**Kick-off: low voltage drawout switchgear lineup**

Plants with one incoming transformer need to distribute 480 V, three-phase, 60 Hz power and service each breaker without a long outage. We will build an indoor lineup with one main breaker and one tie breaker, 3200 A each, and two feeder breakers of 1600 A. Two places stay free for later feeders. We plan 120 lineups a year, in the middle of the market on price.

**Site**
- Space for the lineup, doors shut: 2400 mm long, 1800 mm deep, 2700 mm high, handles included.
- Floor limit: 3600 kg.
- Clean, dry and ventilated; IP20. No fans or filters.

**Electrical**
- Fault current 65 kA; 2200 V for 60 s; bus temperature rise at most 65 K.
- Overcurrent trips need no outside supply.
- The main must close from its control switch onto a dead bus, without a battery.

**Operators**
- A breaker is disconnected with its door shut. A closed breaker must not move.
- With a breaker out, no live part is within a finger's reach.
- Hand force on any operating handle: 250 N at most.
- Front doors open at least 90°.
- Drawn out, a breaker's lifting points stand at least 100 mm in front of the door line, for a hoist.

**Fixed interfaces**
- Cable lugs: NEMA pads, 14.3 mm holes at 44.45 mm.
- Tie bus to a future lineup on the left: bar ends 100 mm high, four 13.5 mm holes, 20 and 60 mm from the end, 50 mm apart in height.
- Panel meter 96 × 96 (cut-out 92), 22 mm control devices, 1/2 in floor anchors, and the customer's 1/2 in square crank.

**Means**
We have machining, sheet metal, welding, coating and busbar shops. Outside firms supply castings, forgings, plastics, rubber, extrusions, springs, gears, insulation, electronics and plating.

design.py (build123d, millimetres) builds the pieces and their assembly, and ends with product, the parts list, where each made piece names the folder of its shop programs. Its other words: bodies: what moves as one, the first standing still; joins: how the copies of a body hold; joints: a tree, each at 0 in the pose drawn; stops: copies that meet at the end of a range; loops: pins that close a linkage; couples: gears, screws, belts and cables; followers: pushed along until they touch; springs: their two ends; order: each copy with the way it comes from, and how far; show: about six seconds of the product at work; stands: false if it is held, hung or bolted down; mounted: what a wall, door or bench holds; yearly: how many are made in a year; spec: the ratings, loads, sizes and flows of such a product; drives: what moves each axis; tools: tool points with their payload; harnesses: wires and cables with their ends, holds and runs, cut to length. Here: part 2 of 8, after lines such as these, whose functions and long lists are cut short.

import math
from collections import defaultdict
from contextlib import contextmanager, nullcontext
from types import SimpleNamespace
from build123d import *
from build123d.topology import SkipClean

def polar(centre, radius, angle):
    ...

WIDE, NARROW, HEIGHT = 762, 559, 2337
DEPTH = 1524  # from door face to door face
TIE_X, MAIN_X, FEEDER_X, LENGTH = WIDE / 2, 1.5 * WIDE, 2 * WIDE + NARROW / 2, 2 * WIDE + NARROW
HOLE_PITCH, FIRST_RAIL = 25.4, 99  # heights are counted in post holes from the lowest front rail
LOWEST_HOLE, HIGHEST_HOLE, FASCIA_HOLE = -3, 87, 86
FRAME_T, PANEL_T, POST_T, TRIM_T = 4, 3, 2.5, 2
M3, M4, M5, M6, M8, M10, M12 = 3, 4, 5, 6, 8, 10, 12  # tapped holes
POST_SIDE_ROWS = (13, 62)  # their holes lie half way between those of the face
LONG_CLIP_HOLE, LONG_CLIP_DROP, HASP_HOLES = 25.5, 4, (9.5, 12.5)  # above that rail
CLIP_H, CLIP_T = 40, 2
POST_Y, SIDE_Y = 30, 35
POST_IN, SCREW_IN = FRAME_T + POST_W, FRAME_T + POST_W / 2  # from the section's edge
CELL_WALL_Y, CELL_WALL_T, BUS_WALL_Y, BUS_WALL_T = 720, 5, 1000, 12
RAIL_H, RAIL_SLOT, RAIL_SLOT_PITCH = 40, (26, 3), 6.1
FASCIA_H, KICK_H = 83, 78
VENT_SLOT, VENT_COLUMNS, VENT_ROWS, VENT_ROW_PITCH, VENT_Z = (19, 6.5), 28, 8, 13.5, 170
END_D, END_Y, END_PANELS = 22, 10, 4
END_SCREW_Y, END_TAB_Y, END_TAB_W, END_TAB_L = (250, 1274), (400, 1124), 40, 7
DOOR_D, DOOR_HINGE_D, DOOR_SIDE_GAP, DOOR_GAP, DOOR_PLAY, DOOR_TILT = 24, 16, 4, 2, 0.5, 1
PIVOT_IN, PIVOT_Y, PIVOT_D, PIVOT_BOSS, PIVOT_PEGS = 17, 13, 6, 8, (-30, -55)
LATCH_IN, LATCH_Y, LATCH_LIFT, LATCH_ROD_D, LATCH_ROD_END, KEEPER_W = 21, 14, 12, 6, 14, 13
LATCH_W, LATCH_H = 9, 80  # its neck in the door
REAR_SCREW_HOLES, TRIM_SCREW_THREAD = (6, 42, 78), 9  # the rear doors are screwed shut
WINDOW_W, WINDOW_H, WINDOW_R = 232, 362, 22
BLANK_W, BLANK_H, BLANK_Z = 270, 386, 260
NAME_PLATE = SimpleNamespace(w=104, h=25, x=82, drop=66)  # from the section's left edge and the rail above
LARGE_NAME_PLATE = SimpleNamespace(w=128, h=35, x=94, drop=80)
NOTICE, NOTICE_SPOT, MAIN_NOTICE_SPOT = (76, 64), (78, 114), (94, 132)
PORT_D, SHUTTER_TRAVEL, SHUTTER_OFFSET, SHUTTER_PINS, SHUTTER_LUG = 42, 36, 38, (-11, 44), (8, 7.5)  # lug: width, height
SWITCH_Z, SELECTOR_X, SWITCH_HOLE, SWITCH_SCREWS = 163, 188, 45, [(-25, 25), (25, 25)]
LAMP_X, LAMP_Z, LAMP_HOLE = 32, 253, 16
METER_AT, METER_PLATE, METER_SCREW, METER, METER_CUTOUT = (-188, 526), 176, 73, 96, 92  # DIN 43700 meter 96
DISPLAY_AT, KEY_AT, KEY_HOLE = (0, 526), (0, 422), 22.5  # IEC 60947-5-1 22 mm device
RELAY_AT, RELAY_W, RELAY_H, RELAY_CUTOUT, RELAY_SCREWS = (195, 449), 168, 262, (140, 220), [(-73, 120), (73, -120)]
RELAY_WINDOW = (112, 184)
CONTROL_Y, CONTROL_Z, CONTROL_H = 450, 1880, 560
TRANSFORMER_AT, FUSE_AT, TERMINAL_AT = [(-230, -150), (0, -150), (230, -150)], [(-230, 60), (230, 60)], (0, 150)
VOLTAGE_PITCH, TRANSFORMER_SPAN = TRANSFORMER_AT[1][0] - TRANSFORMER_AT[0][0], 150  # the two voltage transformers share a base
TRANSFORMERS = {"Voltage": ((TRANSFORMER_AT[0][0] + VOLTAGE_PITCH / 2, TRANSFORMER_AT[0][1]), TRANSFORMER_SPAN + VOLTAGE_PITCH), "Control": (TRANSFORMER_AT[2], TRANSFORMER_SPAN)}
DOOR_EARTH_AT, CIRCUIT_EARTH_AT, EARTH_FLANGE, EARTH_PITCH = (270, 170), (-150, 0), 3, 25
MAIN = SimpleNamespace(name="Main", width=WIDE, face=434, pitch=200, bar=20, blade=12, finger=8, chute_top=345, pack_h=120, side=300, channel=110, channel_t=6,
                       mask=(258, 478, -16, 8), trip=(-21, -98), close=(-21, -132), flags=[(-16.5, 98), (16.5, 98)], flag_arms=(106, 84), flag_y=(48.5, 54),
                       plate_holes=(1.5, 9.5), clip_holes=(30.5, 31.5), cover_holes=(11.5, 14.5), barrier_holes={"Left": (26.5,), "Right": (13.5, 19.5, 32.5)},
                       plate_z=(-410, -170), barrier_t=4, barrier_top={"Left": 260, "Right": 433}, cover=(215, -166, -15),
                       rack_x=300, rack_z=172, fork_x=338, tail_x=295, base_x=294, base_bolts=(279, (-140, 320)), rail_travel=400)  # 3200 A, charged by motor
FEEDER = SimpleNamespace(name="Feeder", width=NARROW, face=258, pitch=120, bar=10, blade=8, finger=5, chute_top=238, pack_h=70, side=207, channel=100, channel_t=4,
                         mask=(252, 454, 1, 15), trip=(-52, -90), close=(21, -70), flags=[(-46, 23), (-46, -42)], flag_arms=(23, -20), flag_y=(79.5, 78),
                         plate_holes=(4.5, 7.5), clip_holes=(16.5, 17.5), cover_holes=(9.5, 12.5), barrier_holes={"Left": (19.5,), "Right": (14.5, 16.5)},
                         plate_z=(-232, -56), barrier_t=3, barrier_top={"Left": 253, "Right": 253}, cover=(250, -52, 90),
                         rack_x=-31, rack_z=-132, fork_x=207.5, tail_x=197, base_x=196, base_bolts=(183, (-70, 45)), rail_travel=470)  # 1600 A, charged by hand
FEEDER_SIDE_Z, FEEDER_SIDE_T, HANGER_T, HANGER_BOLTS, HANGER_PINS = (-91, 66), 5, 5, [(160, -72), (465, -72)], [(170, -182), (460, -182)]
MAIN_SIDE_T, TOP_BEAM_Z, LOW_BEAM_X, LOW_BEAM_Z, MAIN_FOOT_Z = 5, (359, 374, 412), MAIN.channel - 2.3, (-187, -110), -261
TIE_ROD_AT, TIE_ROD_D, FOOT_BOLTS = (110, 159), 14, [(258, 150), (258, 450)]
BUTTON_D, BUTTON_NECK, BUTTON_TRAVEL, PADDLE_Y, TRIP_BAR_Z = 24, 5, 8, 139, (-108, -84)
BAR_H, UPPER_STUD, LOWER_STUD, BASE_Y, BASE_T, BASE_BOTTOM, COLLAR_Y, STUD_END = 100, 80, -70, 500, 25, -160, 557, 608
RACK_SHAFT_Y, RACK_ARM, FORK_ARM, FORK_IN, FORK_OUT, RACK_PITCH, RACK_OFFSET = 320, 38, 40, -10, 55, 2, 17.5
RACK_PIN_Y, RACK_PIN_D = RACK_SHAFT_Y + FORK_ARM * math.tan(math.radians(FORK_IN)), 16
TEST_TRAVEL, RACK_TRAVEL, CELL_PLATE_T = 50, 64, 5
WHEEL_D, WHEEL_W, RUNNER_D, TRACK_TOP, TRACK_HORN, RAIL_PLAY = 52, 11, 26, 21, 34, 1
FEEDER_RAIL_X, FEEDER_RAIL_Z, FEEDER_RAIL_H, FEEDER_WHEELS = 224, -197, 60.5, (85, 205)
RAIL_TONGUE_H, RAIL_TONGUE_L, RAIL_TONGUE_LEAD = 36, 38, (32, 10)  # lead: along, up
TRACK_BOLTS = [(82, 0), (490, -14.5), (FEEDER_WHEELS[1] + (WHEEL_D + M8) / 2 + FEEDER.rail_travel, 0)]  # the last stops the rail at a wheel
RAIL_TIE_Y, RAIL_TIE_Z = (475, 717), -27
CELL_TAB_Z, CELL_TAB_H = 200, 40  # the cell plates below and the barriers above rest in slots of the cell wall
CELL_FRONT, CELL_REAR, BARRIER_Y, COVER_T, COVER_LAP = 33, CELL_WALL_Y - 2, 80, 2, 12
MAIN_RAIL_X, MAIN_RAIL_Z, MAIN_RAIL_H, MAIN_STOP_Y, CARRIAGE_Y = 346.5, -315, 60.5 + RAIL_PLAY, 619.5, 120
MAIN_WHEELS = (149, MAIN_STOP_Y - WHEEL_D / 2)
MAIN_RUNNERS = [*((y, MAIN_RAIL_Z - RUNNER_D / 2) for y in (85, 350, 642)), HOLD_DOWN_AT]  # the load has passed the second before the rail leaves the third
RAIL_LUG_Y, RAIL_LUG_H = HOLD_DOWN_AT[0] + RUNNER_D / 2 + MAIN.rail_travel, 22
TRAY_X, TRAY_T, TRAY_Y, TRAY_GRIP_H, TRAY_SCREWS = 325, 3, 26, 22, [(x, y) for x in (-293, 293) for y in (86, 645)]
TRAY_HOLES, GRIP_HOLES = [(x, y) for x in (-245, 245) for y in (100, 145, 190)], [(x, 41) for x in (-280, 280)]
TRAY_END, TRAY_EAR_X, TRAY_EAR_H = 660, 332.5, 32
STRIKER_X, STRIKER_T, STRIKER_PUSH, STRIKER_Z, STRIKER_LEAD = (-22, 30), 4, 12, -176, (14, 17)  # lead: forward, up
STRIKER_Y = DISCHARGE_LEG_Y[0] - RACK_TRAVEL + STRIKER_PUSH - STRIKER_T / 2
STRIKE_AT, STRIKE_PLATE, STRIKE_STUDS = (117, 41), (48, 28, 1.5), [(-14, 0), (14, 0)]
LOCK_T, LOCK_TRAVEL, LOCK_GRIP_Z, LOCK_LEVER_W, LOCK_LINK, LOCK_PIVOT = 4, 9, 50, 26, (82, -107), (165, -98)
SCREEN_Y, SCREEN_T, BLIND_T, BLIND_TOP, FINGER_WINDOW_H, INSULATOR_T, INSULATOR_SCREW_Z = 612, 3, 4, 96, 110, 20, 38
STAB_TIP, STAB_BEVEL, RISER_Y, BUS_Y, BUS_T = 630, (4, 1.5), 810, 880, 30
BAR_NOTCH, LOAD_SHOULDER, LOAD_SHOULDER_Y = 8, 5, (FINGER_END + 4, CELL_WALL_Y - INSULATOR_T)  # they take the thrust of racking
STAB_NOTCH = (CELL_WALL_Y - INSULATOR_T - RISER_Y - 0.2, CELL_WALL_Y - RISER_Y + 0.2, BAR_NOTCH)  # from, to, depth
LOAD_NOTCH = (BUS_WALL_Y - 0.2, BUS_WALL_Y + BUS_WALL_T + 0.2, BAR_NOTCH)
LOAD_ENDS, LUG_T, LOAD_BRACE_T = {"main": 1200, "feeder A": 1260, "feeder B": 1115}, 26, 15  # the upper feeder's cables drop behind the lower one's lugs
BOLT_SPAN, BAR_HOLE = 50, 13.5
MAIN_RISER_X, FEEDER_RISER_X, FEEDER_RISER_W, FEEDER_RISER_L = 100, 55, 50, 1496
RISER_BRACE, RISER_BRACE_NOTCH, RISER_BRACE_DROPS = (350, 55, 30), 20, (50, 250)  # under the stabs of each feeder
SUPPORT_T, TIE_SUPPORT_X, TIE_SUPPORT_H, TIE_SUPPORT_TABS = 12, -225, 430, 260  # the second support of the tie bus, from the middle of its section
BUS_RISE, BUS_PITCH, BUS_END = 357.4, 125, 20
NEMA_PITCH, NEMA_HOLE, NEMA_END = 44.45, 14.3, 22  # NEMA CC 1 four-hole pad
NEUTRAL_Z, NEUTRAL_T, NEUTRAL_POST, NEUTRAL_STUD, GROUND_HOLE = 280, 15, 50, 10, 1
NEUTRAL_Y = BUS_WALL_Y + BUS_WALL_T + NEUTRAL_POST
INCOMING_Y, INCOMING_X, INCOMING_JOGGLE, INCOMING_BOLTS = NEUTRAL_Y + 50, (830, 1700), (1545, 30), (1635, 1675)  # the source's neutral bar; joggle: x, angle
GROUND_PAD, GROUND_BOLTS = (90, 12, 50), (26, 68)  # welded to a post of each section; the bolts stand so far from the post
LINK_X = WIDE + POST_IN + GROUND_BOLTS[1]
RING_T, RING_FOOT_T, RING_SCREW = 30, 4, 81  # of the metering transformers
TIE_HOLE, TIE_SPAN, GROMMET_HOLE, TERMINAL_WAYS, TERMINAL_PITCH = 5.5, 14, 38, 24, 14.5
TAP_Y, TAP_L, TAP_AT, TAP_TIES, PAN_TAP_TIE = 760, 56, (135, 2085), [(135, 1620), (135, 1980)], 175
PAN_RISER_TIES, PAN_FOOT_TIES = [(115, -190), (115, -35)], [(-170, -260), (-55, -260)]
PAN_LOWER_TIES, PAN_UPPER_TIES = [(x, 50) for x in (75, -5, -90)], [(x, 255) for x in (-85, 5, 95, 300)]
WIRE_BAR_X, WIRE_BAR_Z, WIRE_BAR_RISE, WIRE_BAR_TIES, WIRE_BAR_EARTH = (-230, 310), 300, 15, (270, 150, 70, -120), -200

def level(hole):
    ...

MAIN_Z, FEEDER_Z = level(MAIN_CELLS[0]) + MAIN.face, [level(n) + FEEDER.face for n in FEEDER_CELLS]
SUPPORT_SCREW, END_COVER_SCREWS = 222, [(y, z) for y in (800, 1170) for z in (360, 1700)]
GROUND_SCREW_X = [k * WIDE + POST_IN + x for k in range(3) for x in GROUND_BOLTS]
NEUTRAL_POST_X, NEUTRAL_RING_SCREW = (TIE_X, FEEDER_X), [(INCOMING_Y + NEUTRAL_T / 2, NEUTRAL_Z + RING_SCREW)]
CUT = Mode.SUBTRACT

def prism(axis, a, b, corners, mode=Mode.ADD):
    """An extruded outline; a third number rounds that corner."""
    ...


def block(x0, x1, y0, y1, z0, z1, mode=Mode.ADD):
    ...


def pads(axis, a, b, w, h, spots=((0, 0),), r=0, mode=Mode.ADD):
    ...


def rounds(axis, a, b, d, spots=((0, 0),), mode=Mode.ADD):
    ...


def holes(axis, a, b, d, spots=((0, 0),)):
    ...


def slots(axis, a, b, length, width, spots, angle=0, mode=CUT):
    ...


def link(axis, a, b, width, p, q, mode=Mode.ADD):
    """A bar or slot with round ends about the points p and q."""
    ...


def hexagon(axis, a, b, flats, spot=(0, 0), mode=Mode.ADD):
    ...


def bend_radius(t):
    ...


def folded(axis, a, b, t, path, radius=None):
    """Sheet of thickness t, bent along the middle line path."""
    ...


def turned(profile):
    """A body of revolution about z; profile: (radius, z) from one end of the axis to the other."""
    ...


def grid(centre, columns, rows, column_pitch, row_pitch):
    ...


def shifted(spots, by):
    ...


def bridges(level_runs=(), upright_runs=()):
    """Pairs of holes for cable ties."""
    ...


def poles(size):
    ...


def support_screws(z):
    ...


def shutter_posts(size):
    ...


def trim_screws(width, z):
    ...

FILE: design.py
def trim_channel(width, z0, z1, screw_z=None):
    t = TRIM_T
    folded("x", 0.5 - width / 2, width / 2 - 0.5, t, [(POST_Y, z1 - t / 2), (t / 2, z1 - t / 2), (t / 2, z0 + t / 2), (POST_Y, z0 + t / 2)])
    if screw_z is not None:
        holes("y", 0, t, 8.4, trim_screws(width, screw_z))


def door_holes(width):
    holes("z", -RAIL_H / 2, RAIL_H / 2, PIVOT_D + 0.3, [(width / 2 - PIVOT_IN, PIVOT_Y)])
    pads("z", -RAIL_H / 2, RAIL_H / 2, KEEPER_W, LATCH_ROD_D + 1, [(LATCH_IN - width / 2, LATCH_Y)], 0.5, CUT)


def rail(width, rows, spare_holes):
    with BuildPart() as channel:
        trim_channel(width, -RAIL_H / 2, RAIL_H / 2, 0)
        holes("y", 0, TRIM_T, 3, [(x, 0) for x in spare_holes])
        door_holes(width)
        pads("y", 0, TRIM_T, RAIL_SLOT[1], RAIL_SLOT[0], [(x + k * RAIL_SLOT_PITCH, 0) for x, count in rows for k in range(count)], mode=CUT)
    return channel.part


def rear_rail(width):
    with BuildPart() as channel:
        trim_channel(width, -RAIL_H / 2, RAIL_H / 2)
        door_holes(width)
    return channel.part


def fascia(width):
    with BuildPart() as channel:
        trim_channel(width, -FASCIA_H, 0, level(FASCIA_HOLE) - HEIGHT)
    return channel.part


def kick_plate(width):
    with BuildPart() as channel:
        trim_channel(width, 0, KICK_H, level(LOWEST_HOLE))
    return channel.part


def pan(x0, x1, z0, z1, depth, left_depth, right_depth):
    """A panel in the plane y = 0 with four flanges to the rear and relieved corners."""
    t, relief = PANEL_T, PANEL_T + bend_radius(PANEL_T)
    folded("z", z0 + relief, z1 - relief, t, [(x0 + t / 2, left_depth), (x0 + t / 2, t / 2), (x1 - t / 2, t / 2), (x1 - t / 2, right_depth)])
    folded("x", x0 + relief, x1 - relief, t, [(depth, z0 + t / 2), (t / 2, z0 + t / 2), (t / 2, z1 - t / 2), (depth, z1 - t / 2)])


def make_end_panel():
    half = HEIGHT / END_PANELS / 2 - 0.5
    with BuildPart() as panel:
        pan(END_Y, DEPTH - END_Y, -half, half, END_D, END_D, END_D)
        pads("z", -half, PANEL_T - half, END_TAB_W, 2 * END_TAB_L, [(y, END_D) for y in END_TAB_Y], 3)  # they carry it in the side sheet
        holes("y", 0, PANEL_T, 8.4, [(y, 0) for y in END_SCREW_Y])
    return panel.part


def make_splice_cover():  # shuts the bus windows where the next section would be joined
    with BuildPart() as cover:
        pads("x", 0, TRIM_T, 410, 1820, [(985, 970)], 5)
        holes("x", 0, TRIM_T, 5, END_COVER_SCREWS)
    return cover.part


# ---------------------------------------------------------------- doors; the origin is the middle of the rail below
def name_plate_spot(width, span, plate):
    return (plate.x - width / 2, span * HOLE_PITCH - plate.drop)


def name_plate_screws(plate, at=(0, 0)):
    return grid(at, 2, 1, plate.w - 14, 0)


def door_leaf(width, span, plate=NAME_PLATE):
    half, z0, z1 = width / 2 - DOOR_SIDE_GAP, RAIL_H / 2 + DOOR_GAP, span * HOLE_PITCH - RAIL_H / 2 - DOOR_GAP - DOOR_PLAY
    pan(-half, half, z0, z1, DOOR_D, POST_Y, DOOR_HINGE_D)
    holes("z", z0, z1, PIVOT_D + 0.3, [(width / 2 - PIVOT_IN, PIVOT_Y)])
    hinged = z1 if plate else z0 + PANEL_T  # a rear door has a loose pin at its top
    holes("z", z0, hinged, PIVOT_BOSS, [(width / 2 - PIVOT_IN, PIVOT_Y)])
    holes("z", z0, hinged, 4, [(width / 2 - PIVOT_IN + x, PIVOT_Y) for x in PIVOT_PEGS])
    if plate:
        holes("z", z0, z0 + PANEL_T, LATCH_ROD_D + 0.3, [(LATCH_IN - width / 2, LATCH_Y)])
        pads("y", 0, PANEL_T, LATCH_W + 0.2, LATCH_H + 0.2, [(LATCH_IN - width / 2, span * HOLE_PITCH / 2)], mode=CUT)
        holes("y", 0, PANEL_T, M3, name_plate_screws(plate, name_plate_spot(width, span, plate)))


def port_pins():
    return [(MAIN.rack_x + RACK_OFFSET + SHUTTER_OFFSET, MAIN.face + MAIN.rack_z + z) for z in SHUTTER_PINS]


def switch_holes(xs):
    holes("y", 0, PANEL_T, SWITCH_HOLE, [(x, SWITCH_Z) for x in xs])
    holes("y", 0, PANEL_T, M4, [spot for x in xs for spot in shifted(SWITCH_SCREWS, (x, SWITCH_Z))])
    holes("y", 0, PANEL_T, LAMP_HOLE, grid((0, LAMP_Z), 2, 1, 2 * LAMP_X, 0))


def make_vented_door():
    with BuildPart() as door:
        door_leaf(WIDE, 21)
        slots("y", 0, PANEL_T, *VENT_SLOT, grid((0, VENT_Z), VENT_COLUMNS, VENT_ROWS, HOLE_PITCH, VENT_ROW_PITCH))
    return door.part


def make_main_door():
    with BuildPart() as door:
        door_leaf(WIDE, 35, LARGE_NAME_PLATE)
        pads("y", 0, PANEL_T, WINDOW_W, WINDOW_H, [(0, MAIN.face)], WINDOW_R, CUT)
        holes("y", 0, PANEL_T, PORT_D, [(MAIN.rack_x + RACK_OFFSET, MAIN.face + MAIN.rack_z)])
        holes("y", 0, PANEL_T, 4, port_pins())
    return door.part


def make_control_door():
    with BuildPart() as door:
        door_leaf(WIDE, 28)
        switch_holes((-SELECTOR_X, 0))
    return door.part


def make_meter_door():
    with BuildPart() as door:
        door_leaf(WIDE, 28)
        switch_holes((0, SELECTOR_X))
        holes("y", 0, PANEL_T, 7, shifted([*SWITCH_SCREWS, (0, 0), (0, -30)], (-SELECTOR_X, SWITCH_Z)))  # for a further switch
        pads("y", 0, PANEL_T, 120, 120, [METER_AT], 4, CUT)
        pads("y", 0, PANEL_T, *RELAY_CUTOUT, [RELAY_AT], 3, CUT)
        holes("y", 0, PANEL_T, M6, grid(METER_AT, 2, 2, 2 * METER_SCREW, 2 * METER_SCREW) + shifted(RELAY_SCREWS, RELAY_AT))
        holes("y", 0, PANEL_T, KEY_HOLE, [KEY_AT, DISPLAY_AT])
        holes("y", 0, PANEL_T, 4.5, grid(DISPLAY_AT, 2, 1, 80, 0))
    return door.part


def make_feeder_door():
    with BuildPart() as door:
        door_leaf(NARROW, 21)
        pads("y", 0, PANEL_T, WINDOW_W, WINDOW_H, [(0, FEEDER.face)], WINDOW_R, CUT)
    return door.part


def make_spare_door():
    with BuildPart() as door:
        door_leaf(NARROW, 21)
        pads("y", 0, PANEL_T, BLANK_W - 30, BLANK_H - 30, [(0, BLANK_Z)], WINDOW_R, CUT)  # under the blank plate
    return door.part


def rear_screws(width):
    return [(SCREW_IN - width / 2, (n - LOWEST_HOLE) * HOLE_PITCH) for n in REAR_SCREW_HOLES]


def rear_door(width):
    with BuildPart() as door:
        door_leaf(width, HIGHEST_HOLE - LOWEST_HOLE, None)
        holes("y", 0, PANEL_T, 8.4, rear_screws(width))
        slots("y", 0, PANEL_T, 100, 6.5, grid((0, 1143), 20, 2, 20, 1900), 90)
    return door.part


def make_blank_plate():
    with BuildPart() as plate:
        pads("y", -1, 0, BLANK_W, BLANK_H, r=1)
    return plate.part


def name_plate(plate):
    with BuildPart() as label:
        pads("y", -1.5, 0, plate.w, plate.h, r=1)
        holes("y", -1.5, 0, 3.2, name_plate_screws(plate))
    return label.part


def make_notice_plate():
    with BuildPart() as label:
        pads("y", -1.5, 0, *NOTICE, r=1)
    return label.part


def make_switch_tag():
    with BuildPart() as label:
        pads("y", -1.5, 0, 42, 20, r=1)
    return label.part


def make_pivot_hinge():
    with BuildPart() as hinge:
        block(-68, 7, -7, 7, 0, 4)
        rounds("z", -PANEL_T - DOOR_GAP, 0, PIVOT_BOSS - 0.1)
        rounds("z", -PANEL_T - DOOR_GAP - 6, 0, PIVOT_D)
        rounds("z", -PANEL_T, 10, 4.09, [(x, 0) for x in PIVOT_PEGS])
    return hinge.part


def make_latch_case():
    with BuildPart() as case:
        pads("y", -4, 0, 22, 100, r=2)
        pads("y", -4, -3, 14, 20, [(0, 35)], mode=CUT)
        pads("y", 0, 8, LATCH_W, LATCH_H)
        prism("x", -3, 3, [(PANEL_T, -40.6), (PANEL_T, 40.6), (7, 40), (7, -40)])  # barbs
        prism("x", -9, 9, [(-4, -26), (-22, -22, 2), (-22, -16, 2), (-4, -14)])
        block(-2.1, 2.1, -4, 8, -6, 14 + LATCH_LIFT, CUT)
    return case.part


def make_latch_slider():
    with BuildPart() as slider:
        prism("x", -9, 9, [(-4.1, -8), (-7, -8), (-7, -2), (-22, 0, 2), (-22, 6, 2), (-7, 10), (-7, 26), (-4.1, 26)])
        block(-2, 2, -4.1, 8.1, -6, 14)
        block(-LATCH_W / 2, LATCH_W / 2, 8.1, 20, -6, 14)
        holes("z", -6, 6, LATCH_ROD_D, [(0, LATCH_Y)])
    return slider.part


def latch_rod_length(span):
    return round(span * HOLE_PITCH / 2) + 4 - LATCH_ROD_END


def latch_rod(span):
    with BuildPart() as rod:
        rounds("z", -latch_rod_length(span), 0, LATCH_ROD_D)
    return rod.part


def make_shutter():
    """Covers a racking port at the origin, and slides along x by a lug that stays within the port."""
    first, last, edge, lug_x, (w, h) = SHUTTER_PINS[0] - SHUTTER_TRAVEL, SHUTTER_PINS[1], -PORT_D / 2 - 0.5, -SHUTTER_TRAVEL / 2, SHUTTER_LUG
    with BuildPart() as plate:
        prism("z", 0, 1.5, [(edge, -26, 3), (last + 10, -26, 3), (last + 10, 48, 3), (first - 10, 48, 3), (first - 10, 26, 3), (edge, 26, 2)])
        link("z", 0, 1.5, 6.2, (first + 0.1, SHUTTER_OFFSET), (last - 0.1, SHUTTER_OFFSET), CUT)
        block(edge, lug_x + 4, -w / 2 - 1.5, w / 2 + 1.5, 0, 1.5, CUT)
        folded("y", -w / 2, w / 2, 1.5, [(lug_x + 4, 0.75), (lug_x, 0.75), (lug_x, -h)])
    return plate.part


def make_locked_shutter():
    """A feeder's: its keyhole passes only the neck of the trip button, and keeps the button in while the port is open."""
    x, y = FEEDER.trip[0] - FEEDER.rack_x + RACK_OFFSET, FEEDER.rack_z - FEEDER.trip[1]
    with BuildPart() as plate:
        add(make_shutter())
        prism("z", 0, 1.5, [(x - SHUTTER_TRAVEL - 9, y - 10, 3), (x + 11, y - 10, 3), (x + 11, -23), (x - SHUTTER_TRAVEL - 9, -23, 3)])
        link("z", 0, 1.5, BUTTON_NECK + 0.4, (x, y), (x - SHUTTER_TRAVEL - 1, y), CUT)
        holes("z", 0, 1.5, 8.6, [(x, y)])
    return plate.part


def make_shutter_pin():
    with BuildPart() as pin:
        turned([(1.7, -4), (2.01, -3.7), (2.01, 0), (3, 0), (3, 1.7), (5.5, 1.7), (5.5, 3.2)])
    return pin.part


# ---------------------------------------------------------------- instruments and control parts
def switch_case(w, h):
    with BuildPart() as case:
        pads("y", -6, 0, w, h, r=7)
        chamfer(case.faces().sort_by(Axis.Y)[0].edges(), 1.5)
        rounds("y", 0, 110, SWITCH_HOLE - 0.5)
        holes("y", -6, 0, 4.5, SWITCH_SCREWS)
        holes("y", -6, 20, 8.1)
    return case.part


def make_pistol_grip():
    with BuildPart() as grip:
        rounds("y", -6, 19, 8)
        rounds("y", -26, -6, 24)
        prism("x", -7, 7, [(-24, 16, 3), (-44, 12, 6), (-50, -42, 6), (-34, -44, 5), (-24, -10)])
    return grip.part


def make_selector_knob():
    with BuildPart() as knob:
        rounds("y", -36, -18, 50)
        fillet(knob.faces().sort_by(Axis.Y)[0].edges(), 5)
        holes("y", -36, -18, 10, [polar((0, 0), 28, 22.5 + 45 * k) for k in range(8)])
        rounds("y", -18, -6, 26)
        rounds("y", -6, 19, 8)
    return knob.part


def make_oval_handle():
    with BuildPart() as knob:
        slots("y", -44, -24, 68, 52, [(0, 0)], 90, Mode.ADD)
        fillet(knob.faces().sort_by(Axis.Y)[0].edges(), 8)
        rounds("y", -24, -6, 26)
        rounds("y", -6, 19, 8)
    return knob.part


def barbs(hole):
    """Two sprung catches behind the door"""
    tip, foot = hole / 2 + 0.35, hole / 2 - 0.65
    prism("z", -2, 2, [(-tip, PANEL_T), (tip, PANEL_T), (foot, PANEL_T + 6), (-foot, PANEL_T + 6)])


def make_lamp():
    with BuildPart() as lamp:
        rounds("y", -14, -4, 18)
        fillet(lamp.faces().sort_by(Axis.Y)[0].edges(), 6)
        rounds("y", -4, 0, 23)
        rounds("y", 0, 45, LAMP_HOLE - 0.2)
        barbs(LAMP_HOLE)
    return lamp.part


def make_hole_plug():
    with BuildPart() as plug:
        turned([(3, -8), (3.8, -PANEL_T), (3.4, -PANEL_T), (3.4, 0), (4.5, 0), (3.5, 1.2)])
        holes("z", -8, 0, 5.4)
        pads("z", -8, 0, 2.5, 8, mode=CUT)
    return plug.part


def make_meter_plate():
    with BuildPart() as plate:
        pads("y", -2, 0, METER_PLATE, METER_PLATE, r=2)
        pads("y", -2, 0, METER_CUTOUT + 0.2, METER_CUTOUT + 0.2, mode=CUT)  # cut-out 92 for a meter 96
        holes("y", -2, 0, 7, grid((0, 0), 2, 2, 2 * METER_SCREW, 2 * METER_SCREW))
    return plate.part


def make_power_meter():
    with BuildPart() as meter:
        pads("y", -14, 0, METER, METER, r=3)
        pads("y", -14, -13, 60, 58, [(0, 4)], mode=CUT)
        rounds("y", -15.5, -14, 7, grid((0, -35), 4, 1, 15, 0))
        pads("y", 0, 60, METER_CUTOUT - 0.4, METER_CUTOUT - 0.4)
        pads("y", 6, 12, 2, 12, grid((0, 0), 2, 2, METER_CUTOUT, 66), mode=CUT)  # notches for its retainer
    return meter.part


def make_meter_retainer():  # slid over the case from behind the plate
    half = METER_CUTOUT / 2
    with BuildPart() as frame:
        pads("y", 2, 12, METER_CUTOUT + 3, METER_CUTOUT + 3, r=1.5)
        pads("y", 2, 3.5, METER_CUTOUT + 10, METER_CUTOUT + 10, r=3)
        pads("y", 2, 12, METER_CUTOUT, METER_CUTOUT, mode=CUT)
        for side, z in grid((0, 0), 2, 2, 2, 66):
            prism("z", z - 5, z + 5, [(side * half, 7), (side * half, 12), (side * (half - 0.8), 12)])
    return frame.part


def make_meter_screen():
    with BuildPart() as glass:
        pads("y", -1, 0, 60, 58)
    return glass.part


def make_trip_display():
    with BuildPart() as case:
        pads("y", -24, 0, 116, 96, r=9)
        rounds("y", 0, 18, 20)  # socket
        holes("y", -12, 0, 4, grid((0, 0), 2, 1, 80, 0))
    return case.part


def make_trip_display_face():
    with BuildPart() as face:
        pads("y", -1, 0, 106, 86, r=6)
        pads("y", -1, 0, 60, 13, [(0, 17)], mode=CUT)
        pads("y", -2, -1, 12, 12, [(22, -6), (22, -25)], 2)
        pads("y", -2, -1, 34, 11, [(-20, -25)], 2)
    return face.part


def make_relay_case():
    with BuildPart() as case:
        pads("y", -36, -8, RELAY_W - 24, RELAY_H - 38, r=16)
        fillet(case.faces().sort_by(Axis.Y)[0].edges(), 6)
        pads("y", -8, 0, RELAY_W, RELAY_H, r=12)
        pads("y", 0, 160, RELAY_CUTOUT[0] - 1, RELAY_CUTOUT[1] - 1, r=4)
        pads("y", -36, 10, *RELAY_WINDOW, r=8, mode=CUT)
        pads("y", -36, -31, RELAY_WINDOW[0] + 8, RELAY_WINDOW[1] + 8, r=10, mode=CUT)
        holes("y", -8, 0, 7, RELAY_SCREWS)
        rounds("y", -14, -8, 12, [(-x, z) for x, z in RELAY_SCREWS])
    return case.part


def make_relay_movement():
    with BuildPart() as movement:
        pads("y", -18, 10, 104, 36, [(0, -32)])
        pads("y", -16, 10, 66, 36, [(-19, -68)])
        pads("y", -4, 10, 92, 62, [(0, 17)])
        rounds("y", -22, -4, 26, grid((-2, 38), 2, 1, 42, 0))
    return movement.part


def make_relay_glass():
    with BuildPart() as glass:
        pads("y", -34, -31, RELAY_WINDOW[0] + 5, RELAY_WINDOW[1] + 5, r=8.5)
    return glass.part


def make_maintenance_switch():
    with BuildPart() as switch:
        rounds("y", -8, 0, 34)
        pads("y", -22, -8, 9, 26, r=3)
        rounds("y", 0, 50, 22.2)
        barbs(KEY_HOLE)
        prism("y", -3, 0, [(-20, 16, 3), (20, 16, 3), (14, -34, 3), (-22, -34, 3)])
        prism("x", -20, -18, [(-3, -18), (-30, -24, 4), (-30, -50, 4), (-8, -50, 4), (-3, -32)])
        holes("x", -20, -18, 8, [(-19, -39)])
    return switch.part


def make_padlock_body():
    with BuildPart() as lock:
        pads("z", -86, -40, 38, 20, r=5)
        holes("z", -52, -40, 6, grid((0, 0), 2, 1, 24, 0))
    return lock.part


def make_padlock_shackle():
    with BuildPart() as shackle:
        with BuildLine(Plane.XZ):
            Line((-12, -52), (-12, -12))
            ThreePointArc((-12, -12), (0, 0), (12, -12))
            Line((12, -12), (12, -52))
        with BuildSketch(Plane.XY.offset(-52)):
            with Locations((-12, 0)):
                Circle(3)
        sweep()
    return shackle.part


def control_screws(at, span):
    return grid(at, 2, 1, span, 0)


def make_control_pan():
    half, t = WIDE / 2 - FRAME_T - PANEL_T / 2, PANEL_T
    with BuildPart() as plate:
        folded("z", -CONTROL_H / 2, CONTROL_H / 2, t, [(-half, -25), (-half, t / 2), (half, t / 2), (half, -25)])
        for spots, span in (*(([at], span) for at, span in TRANSFORMERS.values()), (FUSE_AT, 96), ([TERMINAL_AT], 380)):
            holes("y", 0, t, M6, [spot for at in spots for spot in control_screws(at, span)])
        holes("y", 0, t, GROMMET_HOLE, [(x, TAP_AT[1] - CONTROL_Z) for x, _ in FUSE_AT])
        holes("y", 0, t, TIE_HOLE, bridges(PAN_FOOT_TIES + PAN_LOWER_TIES + PAN_UPPER_TIES + grid((0, TAP_AT[1] - CONTROL_Z), 2, 1, 2 * PAN_TAP_TIE, 0), PAN_RISER_TIES))
    return plate.part


def make_wire_bar():
    (left, right), y = WIRE_BAR_X, PANEL_T + WIRE_BAR_RISE - 1.5
    with BuildPart() as bar:
        folded("z", -8, 8, 3, [(left, PANEL_T), (left, y), (right, y), (right, PANEL_T)])
        holes("y", y - 1.5, y + 1.5, M4, [(WIRE_BAR_EARTH, 0)])
    return bar.part


def make_grommet():
    return bush(32, GROMMET_HOLE, 12, (42, 2))


def make_earth_stud():
    """Along z, from its weld. The ring lugs lie between its flange and its nut"""
    seat = EARTH_FLANGE + 2
    with BuildPart() as stud:
        turned([(7, 0), (7, EARTH_FLANGE), (M6 / 2, EARTH_FLANGE), (M6 / 2, seat), (7, seat), (7, seat + 1), (M6 / 2, seat + 1), (M6 / 2, 15)])
        hexagon("z", seat + 1, seat + 6, 10)
    return stud.part


def make_twin_earth_stud():
    stud = make_earth_stud()
    with BuildPart() as pair:
        link("z", 0, EARTH_FLANGE, 16, (0, 0), (0, -EARTH_PITCH))
        with Locations((0, 0), (0, -EARTH_PITCH)):
            add(stud)
    return pair.part


def transformer(depth, count=1):
    cores, more = grid((0, 0), count, 1, VOLTAGE_PITCH, 0), (count - 1) * VOLTAGE_PITCH
    with BuildPart() as unit:
        pads("y", -3, 0, TRANSFORMER_SPAN + more + 20, 110, r=4)
        pads("y", -depth, -3, 126, 105, cores, 4)
        pads("y", -depth + 15, -18, 80, 145, cores, 15)
        holes("y", -3, 0, 7, control_screws((0, 0), TRANSFORMER_SPAN + more))
    return unit.part


def make_fuse_block():
    with BuildPart() as unit:
        pads("y", -3, 0, 112, 80, r=3)
        pads("y", -45, -3, 22, 78, grid((0, 0), 3, 1, 26, 0), 3)
        holes("y", -3, 0, 7, control_screws((0, 0), 96))
    return unit.part


def make_terminal_block():
    with BuildPart() as unit:
        pads("y", -3, 0, 400, 50, r=3)
        pads("y", -18, -3, 350, 50)
        pads("y", -30, -18, 2, 50, grid((0, 0), TERMINAL_WAYS + 1, 1, TERMINAL_PITCH, 0))
        holes("y", -3, 0, 7, control_screws((0, 0), 380))
    return unit.part


# ---------------------------------------------------------------- bus
def bolt_pair(x, z):
    return grid((x, z), 1, 2, 0, BOLT_SPAN)


def lead_in(thickness, y, bevel, z0, z1, beyond=0):
    """Bevels both sides of a bar's front end."""
    for side in (-1, 1):
        prism("z", z0 - beyond, z1 + beyond, [(side * thickness / 2, y), (side * thickness / 2, y + bevel[0]), (side * (thickness / 2 - bevel[1]), y)], CUT)


def bar_windows(axis, a, b, thickness, spots):
    """Routed windows for bars on edge, with relieved corners."""
    pads(axis, a, b, thickness + 0.4, BAR_H + 0.4, spots, mode=CUT)
    slots(axis, a, b, thickness + 7.4, 7, [end for spot in spots for end in grid(spot, 1, 2, 0, BAR_H - 6.6)])


def bar_notch(thickness, y0, y1, depth):
    """In a bar's lower edge, astride the plate that it passes."""
    block(-thickness / 2, thickness / 2, y0, y1, -BAR_H / 2, depth - BAR_H / 2, CUT)


def stab(size, foot):
    """It drops astride its insulator, which holds it against the breaker's push and pull."""
    with BuildPart() as bar:
        folded("z", -BAR_H / 2, BAR_H / 2, size.bar, [(0, STAB_TIP - RISER_Y), (0, -size.bar / 2), (foot, -size.bar / 2)])
        lead_in(size.bar, STAB_TIP - RISER_Y, STAB_BEVEL, -BAR_H / 2, BAR_H / 2)
        bar_notch(size.bar, *STAB_NOTCH)
    return bar.part


def lug_holes(end=0):
    return grid((end - NEMA_END - NEMA_PITCH / 2, 0), 2, 2, NEMA_PITCH, NEMA_PITCH)


def lug_bolts(size):
    return lug_holes() if size is MAIN else lug_holes()[1::2]


def load_bar(size, end):
    """Racked in, the breaker presses its shoulders on the stab insulator; racked out, it draws the bus wall by the notch against the posts."""
    with BuildPart() as bar:
        block(-size.bar / 2, size.bar / 2, STAB_TIP, end, -BAR_H / 2, BAR_H / 2)
        pads("y", *LOAD_SHOULDER_Y, size.bar, BAR_H + 2 * LOAD_SHOULDER)
        bar_notch(size.bar, *LOAD_NOTCH)
        lead_in(size.bar, STAB_TIP, STAB_BEVEL, -BAR_H / 2, BAR_H / 2)
        holes("x", -size.bar / 2, size.bar / 2, NEMA_HOLE, lug_holes(end))  # NEMA four-hole pad
        if size is MAIN:
            holes("x", -size.bar / 2, size.bar / 2, M6, [(TAP_Y, 0)])
    return bar.part


def make_load_brace():
    """Ties a feeder's three terminals together against the forces of a fault. It lies round bars and lugs, between the washers of the lugs' bolts."""
    t, spots = LOAD_BRACE_T / 2, [(x, 0) for x in poles(FEEDER)]
    with BuildPart() as plate:
        pads("y", -t, t, 2 * FEEDER.pitch + 110, BAR_H + 50, [(LUG_T / 2, 0)], 8)
        bar_windows("y", -t, t, FEEDER.bar, spots)
        pads("y", -t, t, FEEDER.bar + LUG_T, 46, shifted(spots, (LUG_T / 2 + 3, 22)), 4, CUT)
    return plate.part


def make_fused_tap():
    """Along z, from the bar that it is screwed into."""
    with BuildPart() as holder:
        turned([*shank(M6, 12), (10, 0), (10, TAP_L - 8), (5, TAP_L)])
        hexagon("z", 0, 8, 21)
    return holder.part


def stab_insulator(size, lower=LOWER_STUD):
    """lower: the height of its lower windows; those of stabs lie higher by the notch."""
    with BuildPart() as plate:
        block(-size.pitch - 75, size.pitch + 75, -INSULATOR_T, 0, LOWER_STUD - 92, UPPER_STUD + BLIND_TOP)
        bar_windows("y", -INSULATOR_T, 0, size.bar, [(x, z) for x in poles(size) for z in (UPPER_STUD + BAR_NOTCH, lower)])
        holes("y", -INSULATOR_T, 0, 7, shutter_posts(size))
        holes("y", -INSULATOR_T, -5, M6, [(x, UPPER_STUD + RING_SCREW) for x in poles(size)])  # for metering transformers
    return plate.part


def make_main_riser():
    with BuildPart() as bar:
        block(-BAR_H / 2, BAR_H / 2, 0, BUS_T, -BAR_H / 2, BUS_RISE + 2 * BUS_PITCH + BAR_H / 2)
    return bar.part


def make_feeder_riser():
    """It runs on down behind the spare cells: it is tapped for the stabs of the upper one, and at its foot for straps to the lower."""
    w, t, pitch = FEEDER_RISER_W, BUS_T, FEEDER_Z[0] - FEEDER_Z[1]
    foot = pitch + BAR_H - FEEDER_RISER_L
    with BuildPart() as bar:
        block(-w / 2, w / 2, 0, t, foot - BAR_H / 2, pitch + BAR_H / 2)
        holes("y", 0, t, 12, [spot for z in (foot, -pitch) for spot in bolt_pair(0, z)] + [(0, z - drop) for z, drop in zip((pitch, 0), RISER_BRACE_DROPS)])
    return bar.part


def make_riser_brace():
    """A comb that ties the three feeder risers together against the forces of a fault; y = 0 is their rear face."""
    (length, depth, t), half = RISER_BRACE, FEEDER_RISER_W / 2 + 0.2
    with BuildPart() as comb:
        pads("z", -t / 2, t / 2, length, depth, [(0, depth / 2 - RISER_BRACE_NOTCH)], 6)
        pads("z", -t / 2, t / 2, 2 * half, RISER_BRACE_NOTCH, [(x, -RISER_BRACE_NOTCH / 2) for x in poles(FEEDER)], mode=CUT)
        holes("z", -t / 2, t / 2, 12, [(x + side * (half - 6), 0) for x in poles(FEEDER) for side in (-1, 1)])  # relieves the corners
        holes("y", 0, depth, BAR_HOLE)
    return comb.part


def bus_spacer(width):
    with BuildPart() as spacer:
        pads("y", RISER_Y + BUS_T - BUS_Y, 0, width, BAR_H)
        holes("y", RISER_Y + BUS_T - BUS_Y, 0, 12, bolt_pair(0, 0))
    return spacer.part


def main_bus(phase):
    risers = [TIE_X + poles(MAIN)[phase] + MAIN_RISER_X, MAIN_X + poles(MAIN)[phase] + MAIN_RISER_X, FEEDER_X + poles(FEEDER)[phase] + FEEDER_RISER_X]
    with BuildPart() as bar:
        block(risers[0] - BUS_END, risers[-1] + BUS_END, 0, BUS_T, -BAR_H / 2, BAR_H / 2)
        holes("y", 0, BUS_T, BAR_HOLE, [spot for x in risers for spot in bolt_pair(x, 0)])
    return bar.part


def make_tie_bus():
    with BuildPart() as bar:
        block(40, WIDE + 40, 0, BUS_T, -BAR_H / 2, BAR_H / 2)
        holes("y", 0, BUS_T, BAR_HOLE, [spot for x in poles(MAIN) for spot in bolt_pair(TIE_X + x + MAIN_RISER_X, 0)])
        holes("y", 0, BUS_T, BAR_HOLE, grid((80, 0), 2, 2, 40, 50))  # DIN 43673 bar end 100, for the splice
    return bar.part

def make_bus_support():
    with BuildPart() as plate:
        pads("x", 0, SUPPORT_T, 110, 2 * SUPPORT_SCREW + 30, [(BUS_Y + BUS_T / 2, 0)], 4)
        bar_windows("x", 0, SUPPORT_T, BUS_T, grid((BUS_Y + BUS_T / 2, 0), 1, 3, 0, BUS_PITCH))
        holes("x", 0, SUPPORT_T, 7, support_screws(0))
    return plate.part


def make_tie_bus_support():
    """Carries the tie bus near its splice. Its tabs stand in the cell wall and the bus wall."""
    t, front, tabs = SUPPORT_T / 2, CELL_WALL_Y + CELL_WALL_T, grid((0, 0), 1, 2, 0, TIE_SUPPORT_TABS)
    roots = [spot for _, z in tabs for spot in grid((front, z), 1, 2, 0, CELL_TAB_H + 12)] + grid((BUS_WALL_Y, 0), 1, 2, 0, BAR_H + 12)
    with BuildPart() as plate:
        pads("y", front, BUS_WALL_Y, SUPPORT_T, TIE_SUPPORT_H)
        pads("y", CELL_WALL_Y, front, SUPPORT_T, CELL_TAB_H, tabs)
        pads("y", BUS_WALL_Y, BUS_WALL_Y + BUS_WALL_T, SUPPORT_T, BAR_H)
        holes("x", -t, t, 12, roots)  # relieves the corners
        bar_windows("x", -t, t, BUS_T, grid((BUS_Y + BUS_T / 2, 0), 1, 3, 0, BUS_PITCH))
    return plate.part


def make_neutral_bus():
    with BuildPart() as bar:
        block(40, LENGTH - 40, 0, NEUTRAL_T, -BAR_H / 2, BAR_H / 2)
        holes("y", 0, NEUTRAL_T, 11, [(x, 0) for x in NEUTRAL_POST_X])
        holes("y", 0, NEUTRAL_T, M12, [(x, 0) for x in INCOMING_BOLTS])
        holes("y", 0, NEUTRAL_T, NEMA_HOLE, [spot for x in (TIE_X - 250, FEEDER_X + 130) for spot in grid((x, 0), 4, 1, NEMA_PITCH, 0)])  # for the tie and the feeders
    return bar.part


def make_incoming_neutral():
    """Takes the source's cables and the link to ground, and reaches the neutral bus through the current transformer, which so sees all that returns to the source."""
    (left, right), (knee, angle), y, lap = INCOMING_X, INCOMING_JOGGLE, INCOMING_Y + NEUTRAL_T / 2, NEUTRAL_Y + 1.5 * NEUTRAL_T
    faces = (NEUTRAL_Y, INCOMING_Y + NEUTRAL_T)
    with BuildPart() as bar:
        folded("z", -BAR_H / 2, BAR_H / 2, NEUTRAL_T, [(left, y), (knee, y), (knee + (y - lap) / math.tan(math.radians(angle)), lap), (right, lap)])
        holes("y", *faces, M12, [(LINK_X, -15)])
        holes("y", *faces, NEMA_HOLE, grid((MAIN_X, 0), 4, 1, NEMA_PITCH, 0))
        holes("y", *faces, BAR_HOLE, [(x, 0) for x in INCOMING_BOLTS])
    return bar.part


def make_ground_bus():
    with BuildPart() as bar:
        block(8, LENGTH - 8, 0, 6, -25, 25)
        holes("y", 0, 6, BAR_HOLE, [(x, 0) for x in GROUND_SCREW_X])
        holes("y", 0, 6, NEMA_HOLE, [spot for x in (TIE_X, MAIN_X, FEEDER_X) for spot in grid((x, 0), 2, 1, NEMA_PITCH, 0)])  # NEMA two-hole pads
    return bar.part


def make_ground_pad():
    """Its face is masked in the coating, and takes the ground bus."""
    length, t, height = GROUND_PAD
    with BuildPart() as pad:
        block(0, length, -t, 0, -height / 2, height / 2)
        holes("y", -t, 0, M12, [(x, 0) for x in GROUND_BOLTS])
    return pad.part


def make_neutral_link():
    rise, step = NEUTRAL_Z - 15 - level(GROUND_HOLE), INCOMING_Y + NEUTRAL_T - BUS_WALL_Y
    with BuildPart() as strap:
        folded("x", -25, 25, 6, [(9, -20), (9, 30), (step + 3, 30), (step + 3, rise + 20)])
        holes("y", 6, step + 6, BAR_HOLE, [(0, 0), (0, rise)])
    return strap.part


def make_neutral_insulator():
    with BuildPart() as post:
        rounds("y", 0, NEUTRAL_POST, 40)
        prism("y", 15, 35, [polar((0, 0), 25, 45 * k) for k in range(8)])
        rounds("y", -BUS_WALL_T, 0, NEUTRAL_STUD)
        holes("y", NEUTRAL_POST - 17.5, NEUTRAL_POST, NEUTRAL_STUD)
    return post.part


def lug(size, rows, tang, barrel):
    """y = 0 is the end of its bar; tang and barrel: from and to in z."""
    with BuildPart() as body:
        block(0, LUG_T, -88, 2, *tang)
        block(0, 8 + 32 * rows, 2, 134, *barrel)
        holes("z", *barrel, 24, grid((4 + 16 * rows, 68), rows, 4, 32, 31))
        holes("x", 0, LUG_T, M12, lug_bolts(size))
    return body.part


def ring_transformer(bar, depth):
    with BuildPart() as case:
        pads("y", 0, depth, bar + 56, BAR_H + 44, r=18)
        pads("y", 0, depth, bar + 0.5, BAR_H + 0.5, mode=CUT)
    return case.part


def make_metering_transformer():
    with BuildPart() as case:
        add(ring_transformer(MAIN.bar, RING_T))
        block(-12, 12, RING_T - RING_FOOT_T, RING_T, 70, 92)
        holes("y", RING_T - RING_FOOT_T, RING_T, 7, [(0, RING_SCREW)])
    return case.part


# ---------------------------------------------------------------- cells and rails, in the breaker's coordinates
def post_screws(size, row, numbers):
    return [(POST_Y + POST_SIDE_ROWS[row], n * HOLE_PITCH - size.face) for n in numbers]


def cover_screws(size):
    """The front pair goes into the post, the rear pair into the barrier."""
    front = post_screws(size, 1, size.cover_holes)
    return front + [(size.cover[0] - COVER_LAP, z) for _, z in front]


def racking_pin_spot(size):
    return (RACK_PIN_Y, size.rack_z - RACK_ARM + FORK_ARM)


def cell_side(t, front, z0, z1, tab_z):
    pads("x", 0, t, CELL_REAR - front, z1 - z0, [((front + CELL_REAR) / 2, (z0 + z1) / 2)], 3)
    pads("x", 0, t, 30, CELL_TAB_H, [(CELL_REAR, tab_z)], 6)


def cell_plate(size):
    with BuildPart() as plate:
        cell_side(CELL_PLATE_T, CELL_FRONT, *size.plate_z, -CELL_TAB_Z)
        holes("x", 0, CELL_PLATE_T, 7, post_screws(size, 0, size.plate_holes))
        holes("x", 0, CELL_PLATE_T, 10, MAIN_RUNNERS if size is MAIN else [(y, FEEDER_RAIL_Z) for y in FEEDER_WHEELS])
        if size is FEEDER:
            holes("x", 0, CELL_PLATE_T, 12, [racking_pin_spot(size)])
            holes("x", 0, CELL_PLATE_T, M6, [LOCK_PIVOT])
            link("x", 0, CELL_PLATE_T, 9, LOCK_LINK, (LOCK_LINK[0], LOCK_LINK[1] - LOCK_TRAVEL), CUT)  # clears the tip of the padlock slide's screw
    return plate.part


def barrier(size, hand):
    """The cell's side wall, which stands on its cell plate."""
    t, screws, cover = size.barrier_t, post_screws(size, 1, size.barrier_holes[hand]), cover_screws(size)
    with BuildPart() as wall:
        cell_side(t, BARRIER_Y, size.plate_z[1], size.barrier_top[hand], CELL_TAB_Z)
        holes("x", 0, t, 7, screws)
        if size is MAIN:
            holes("x", 0, t, 12, [racking_pin_spot(size)])
        if hand == "Left":
            (y0, z0), (y1, z1) = cover[0], cover[-1]
            holes("x", 0, t, 7, cover[:2])
            holes("x", 0, t, M6, cover[2:])
            pads("x", 0, t, y1 - y0 - 2 * COVER_LAP, z1 - z0 + 2 * COVER_LAP, [((y0 + y1) / 2, (z0 + z1) / 2)], 10, CUT)  # hand hole
            if size is FEEDER:
                pads("x", 0, t, 224, 56, [(398, size.plate_z[1])], 3, CUT)
        elif size is MAIN:
            pads("x", 0, t, 48, CLIP_H + 4, [(BARRIER_Y, LONG_CLIP_HOLE * HOLE_PITCH - size.face)], 3, CUT)  # for the long door clip
        else:
            link("x", 0, t, 7, screws[-1], (screws[-1][0], size.barrier_top[hand] - 14), CUT)
    return wall.part


def barrier_cover(size):
    rear, z0, z1 = size.cover
    with BuildPart() as cover:
        pads("x", 0, COVER_T, rear - BARRIER_Y, z1 - z0, [((BARRIER_Y + rear) / 2, (z0 + z1) / 2)], 2)
        holes("x", 0, COVER_T, 7, cover_screws(size))
    return cover.part


def racking_pin(size, t):
    length, r = size.width / 2 - POST_IN - size.fork_x, RACK_PIN_D / 2
    with BuildPart() as pin:
        turned([(5.95, 0), (5.95, t), (r, t), (r, length - 0.5), (r - 0.5, length)])
    return pin.part


def track_roller(d, width, stud=10, length=CELL_PLATE_T, collar=1):
    top = collar + width
    with BuildPart() as roller:
        turned([(stud / 2, -length), (stud / 2, 0), (0.9 * stud, 0), (0.9 * stud, collar), (d / 2 - 0.5, collar), (d / 2, collar + 0.5), (d / 2, top - 0.5), (d / 2 - 0.5, top)])
        hexagon("z", top - 5, top, stud / 2, mode=CUT)
    return roller.part


def make_right_feeder_rail():
    """Two wheels run inside it; pushed home, its tongue rides up into the cell wall."""
    top, foot = FEEDER_RAIL_H / 2 - 2, 2 - FEEDER_RAIL_H / 2 - RAIL_PLAY
    half, tip, (run, rise) = RAIL_TONGUE_H / 2, CELL_WALL_Y + RAIL_TONGUE_L, RAIL_TONGUE_LEAD
    with BuildPart() as channel:
        folded("y", 68, CELL_WALL_Y, 4, [(21, top), (2, top), (2, foot), (21, foot)])
        folded("y", 64, 68, 4, [(2, 20), (2, foot), (21, foot)])
        folded("y", 40, 64, 4, [(-24, 36), (2, 36), (2, foot), (21, foot)])  # the tab by which it is pulled
        prism("x", 0, 4, [(CELL_WALL_Y, -half), (tip - run, -half), (tip, rise - half, 3), (tip, half - rise, 3), (tip - run, half), (CELL_WALL_Y, half)])
        holes("x", 0, 4, M6, TRACK_BOLTS[:2])
        holes("x", 0, 4, M8, TRACK_BOLTS[2:])
    return channel.part


def make_left_feeder_rail():
    with BuildPart() as channel:
        add(make_right_feeder_rail())
        mirror(about=Plane.YZ, mode=Mode.REPLACE)
    return channel.part


def striker(foot):
    """Between Test and Disconnect it meets the legs of both latches: the closing spring fires, trip-free, before the breaker can leave its cell"""
    run, rise = STRIKER_LEAD
    folded("x", *STRIKER_X, STRIKER_T, [foot, (STRIKER_Y, foot[1]), (STRIKER_Y, STRIKER_Z), (STRIKER_Y - run, STRIKER_Z + rise)])


def make_rail_tie():
    t, (front, rear), z = STRIKER_T, RAIL_TIE_Y, FEEDER_RAIL_Z + RAIL_TIE_Z
    half = FEEDER_RAIL_X - 4 - t / 2
    with BuildPart() as tie:
        folded("y", front, rear, t, [(-half, FEEDER_RAIL_Z + 14), (-half, z), (half, z), (half, FEEDER_RAIL_Z + 14)])
        pads("z", z - t, z + t, 2 * half - 100, rear - front - 100, [(0, (front + rear) / 2)], 20, CUT)  # air rises through it
        striker((front, z))
        holes("x", -FEEDER_RAIL_X, FEEDER_RAIL_X, 6.6, shifted(TRACK_BOLTS[1:2], (0, FEEDER_RAIL_Z)))
        holes("x", -FEEDER_RAIL_X, FEEDER_RAIL_X, 9, shifted(TRACK_BOLTS[2:], (0, FEEDER_RAIL_Z)))
    return tie.part


def make_discharge_striker():
    with BuildPart() as post:
        striker((STRIKER_Y + 70, MAIN_RAIL_Z + 4 + TRAY_T + STRIKER_T / 2))
    return post.part


def make_track():
    """The breaker's pins slide in its two greased slots, whose horns hold them down; only at Disconnect can they be hoisted out."""
    end = RAIL_TIE_Y[1]
    with BuildPart() as track:
        prism("x", -2, 2, [(70, -26, 4), (end, -26, 4), (end, TRACK_TOP, 4), (70, TRACK_TOP, 4)])
        for y, z in shifted(HANGER_PINS, (0, 0.2 - FEEDER_RAIL_Z)):
            out = y - RACK_TRAVEL
            prism("x", -2, 2, [(out + 8, TRACK_TOP), (out + 8, TRACK_TOP + 4), (out + 16, TRACK_HORN, 3), (y + 14, TRACK_HORN, 6), (y + 26, TRACK_TOP)])
            pads("x", -2, 2, RACK_TRAVEL + 12, 12.4, [((out + y) / 2, z)], 5, CUT)
            block(-2, 2, out - 6, out + 8, z, TRACK_HORN, CUT)
        holes("x", -2, 2, 6.6, TRACK_BOLTS[:2])
        holes("x", -2, 2, 9, TRACK_BOLTS[2:])
    return track.part


def make_right_main_rail():
    """Pushed home, it meets the cell wall; drawn out, its lug meets the runner that holds it down."""
    lip_end, top = RAIL_LUG_Y - 6, MAIN_RAIL_H + RAIL_LUG_H
    with BuildPart() as channel:
        folded("y", 36, lip_end, 4, [(-26, MAIN_RAIL_H - 2), (-2, MAIN_RAIL_H - 2), (-2, 2), (-70, 2)])
        folded("y", lip_end, CELL_WALL_Y, 4, [(-2, MAIN_RAIL_H - 12), (-2, 2), (-70, 2)])
        prism("x", -4, 0, [(RAIL_LUG_Y, MAIN_RAIL_H - 12), (CELL_WALL_Y, MAIN_RAIL_H - 12), (CELL_WALL_Y, top, 3), (RAIL_LUG_Y, top, 3)])
        holes("z", 0, 4, M6, shifted(TRAY_SCREWS[2:], (-MAIN_RAIL_X, 0)))
    return channel.part


def make_left_main_rail():
    with BuildPart() as channel:
        add(make_right_main_rail())
        mirror(about=Plane.YZ, mode=Mode.REPLACE)
    return channel.part


def make_tray():
    """Its front is folded into a grip, whose back stops the carriages at Disconnect; its ears stop their wheels at Connected."""
    t, back, front, top = TRAY_T, CARRIAGE_Y - RACK_TRAVEL - TRAY_T / 2, TRAY_Y + TRAY_T / 2, TRAY_GRIP_H - TRAY_T / 2
    with BuildPart() as tray:
        folded("x", -TRAY_X, TRAY_X, t, [(front, 4), (front, top), (back, top), (back, t / 2), (MAIN_STOP_Y, t / 2)])  # the grip is high enough for the brake's die
        folded("y", MAIN_STOP_Y, TRAY_END, t, [(-TRAY_EAR_X, TRAY_EAR_H), (-TRAY_EAR_X, t / 2), (TRAY_EAR_X, t / 2), (TRAY_EAR_X, TRAY_EAR_H)])
        holes("z", 0, t, 7, TRAY_SCREWS + TRAY_HOLES)
        holes("z", top - t, top + t, 7, GRIP_HOLES)
        holes("z", top - t, top + t, 4, shifted(STRIKE_STUDS, STRIKE_AT))
        slots("z", 0, t, *VENT_SLOT, grid((0, 140), 18, 10, HOLE_PITCH, VENT_ROW_PITCH))
    return tray.part


def make_strike_plate():
    w, d, t = STRIKE_PLATE
    with BuildPart() as plate:
        rounds("z", t, t + 2, 9, STRIKE_STUDS)
        fillet(plate.edges().group_by(Axis.Z)[-1], 1.8)
        pads("z", 0, t, w, d, r=2)
        rounds("z", -TRAY_T, 0, 4.09, STRIKE_STUDS)
    return plate.part


def make_right_carriage():
    """It stays in its rail: the drawn-out breaker is unbolted from it and hoisted off."""
    with BuildPart() as angle:
        folded("y", CARRIAGE_Y, 620, 5, [(220, MAIN_FOOT_Z - 2.5), (323.5, MAIN_FOOT_Z - 2.5), (323.5, MAIN_RAIL_Z + 10)])
        prism("z", MAIN_FOOT_Z - 5, MAIN_FOOT_Z, [(220, CARRIAGE_Y), (232, CARRIAGE_Y), (220, CARRIAGE_Y + 12)], CUT)
        holes("x", 321, 326, 10, [(y, MAIN_RAIL_Z + 4 + WHEEL_D / 2) for y in MAIN_WHEELS])
        holes("z", MAIN_FOOT_Z - 5, MAIN_FOOT_Z, 10, FOOT_BOLTS)
    return angle.part


def make_left_carriage():
    with BuildPart() as angle:
        add(make_right_carriage())
        mirror(about=Plane.YZ, mode=Mode.REPLACE)
    return angle.part
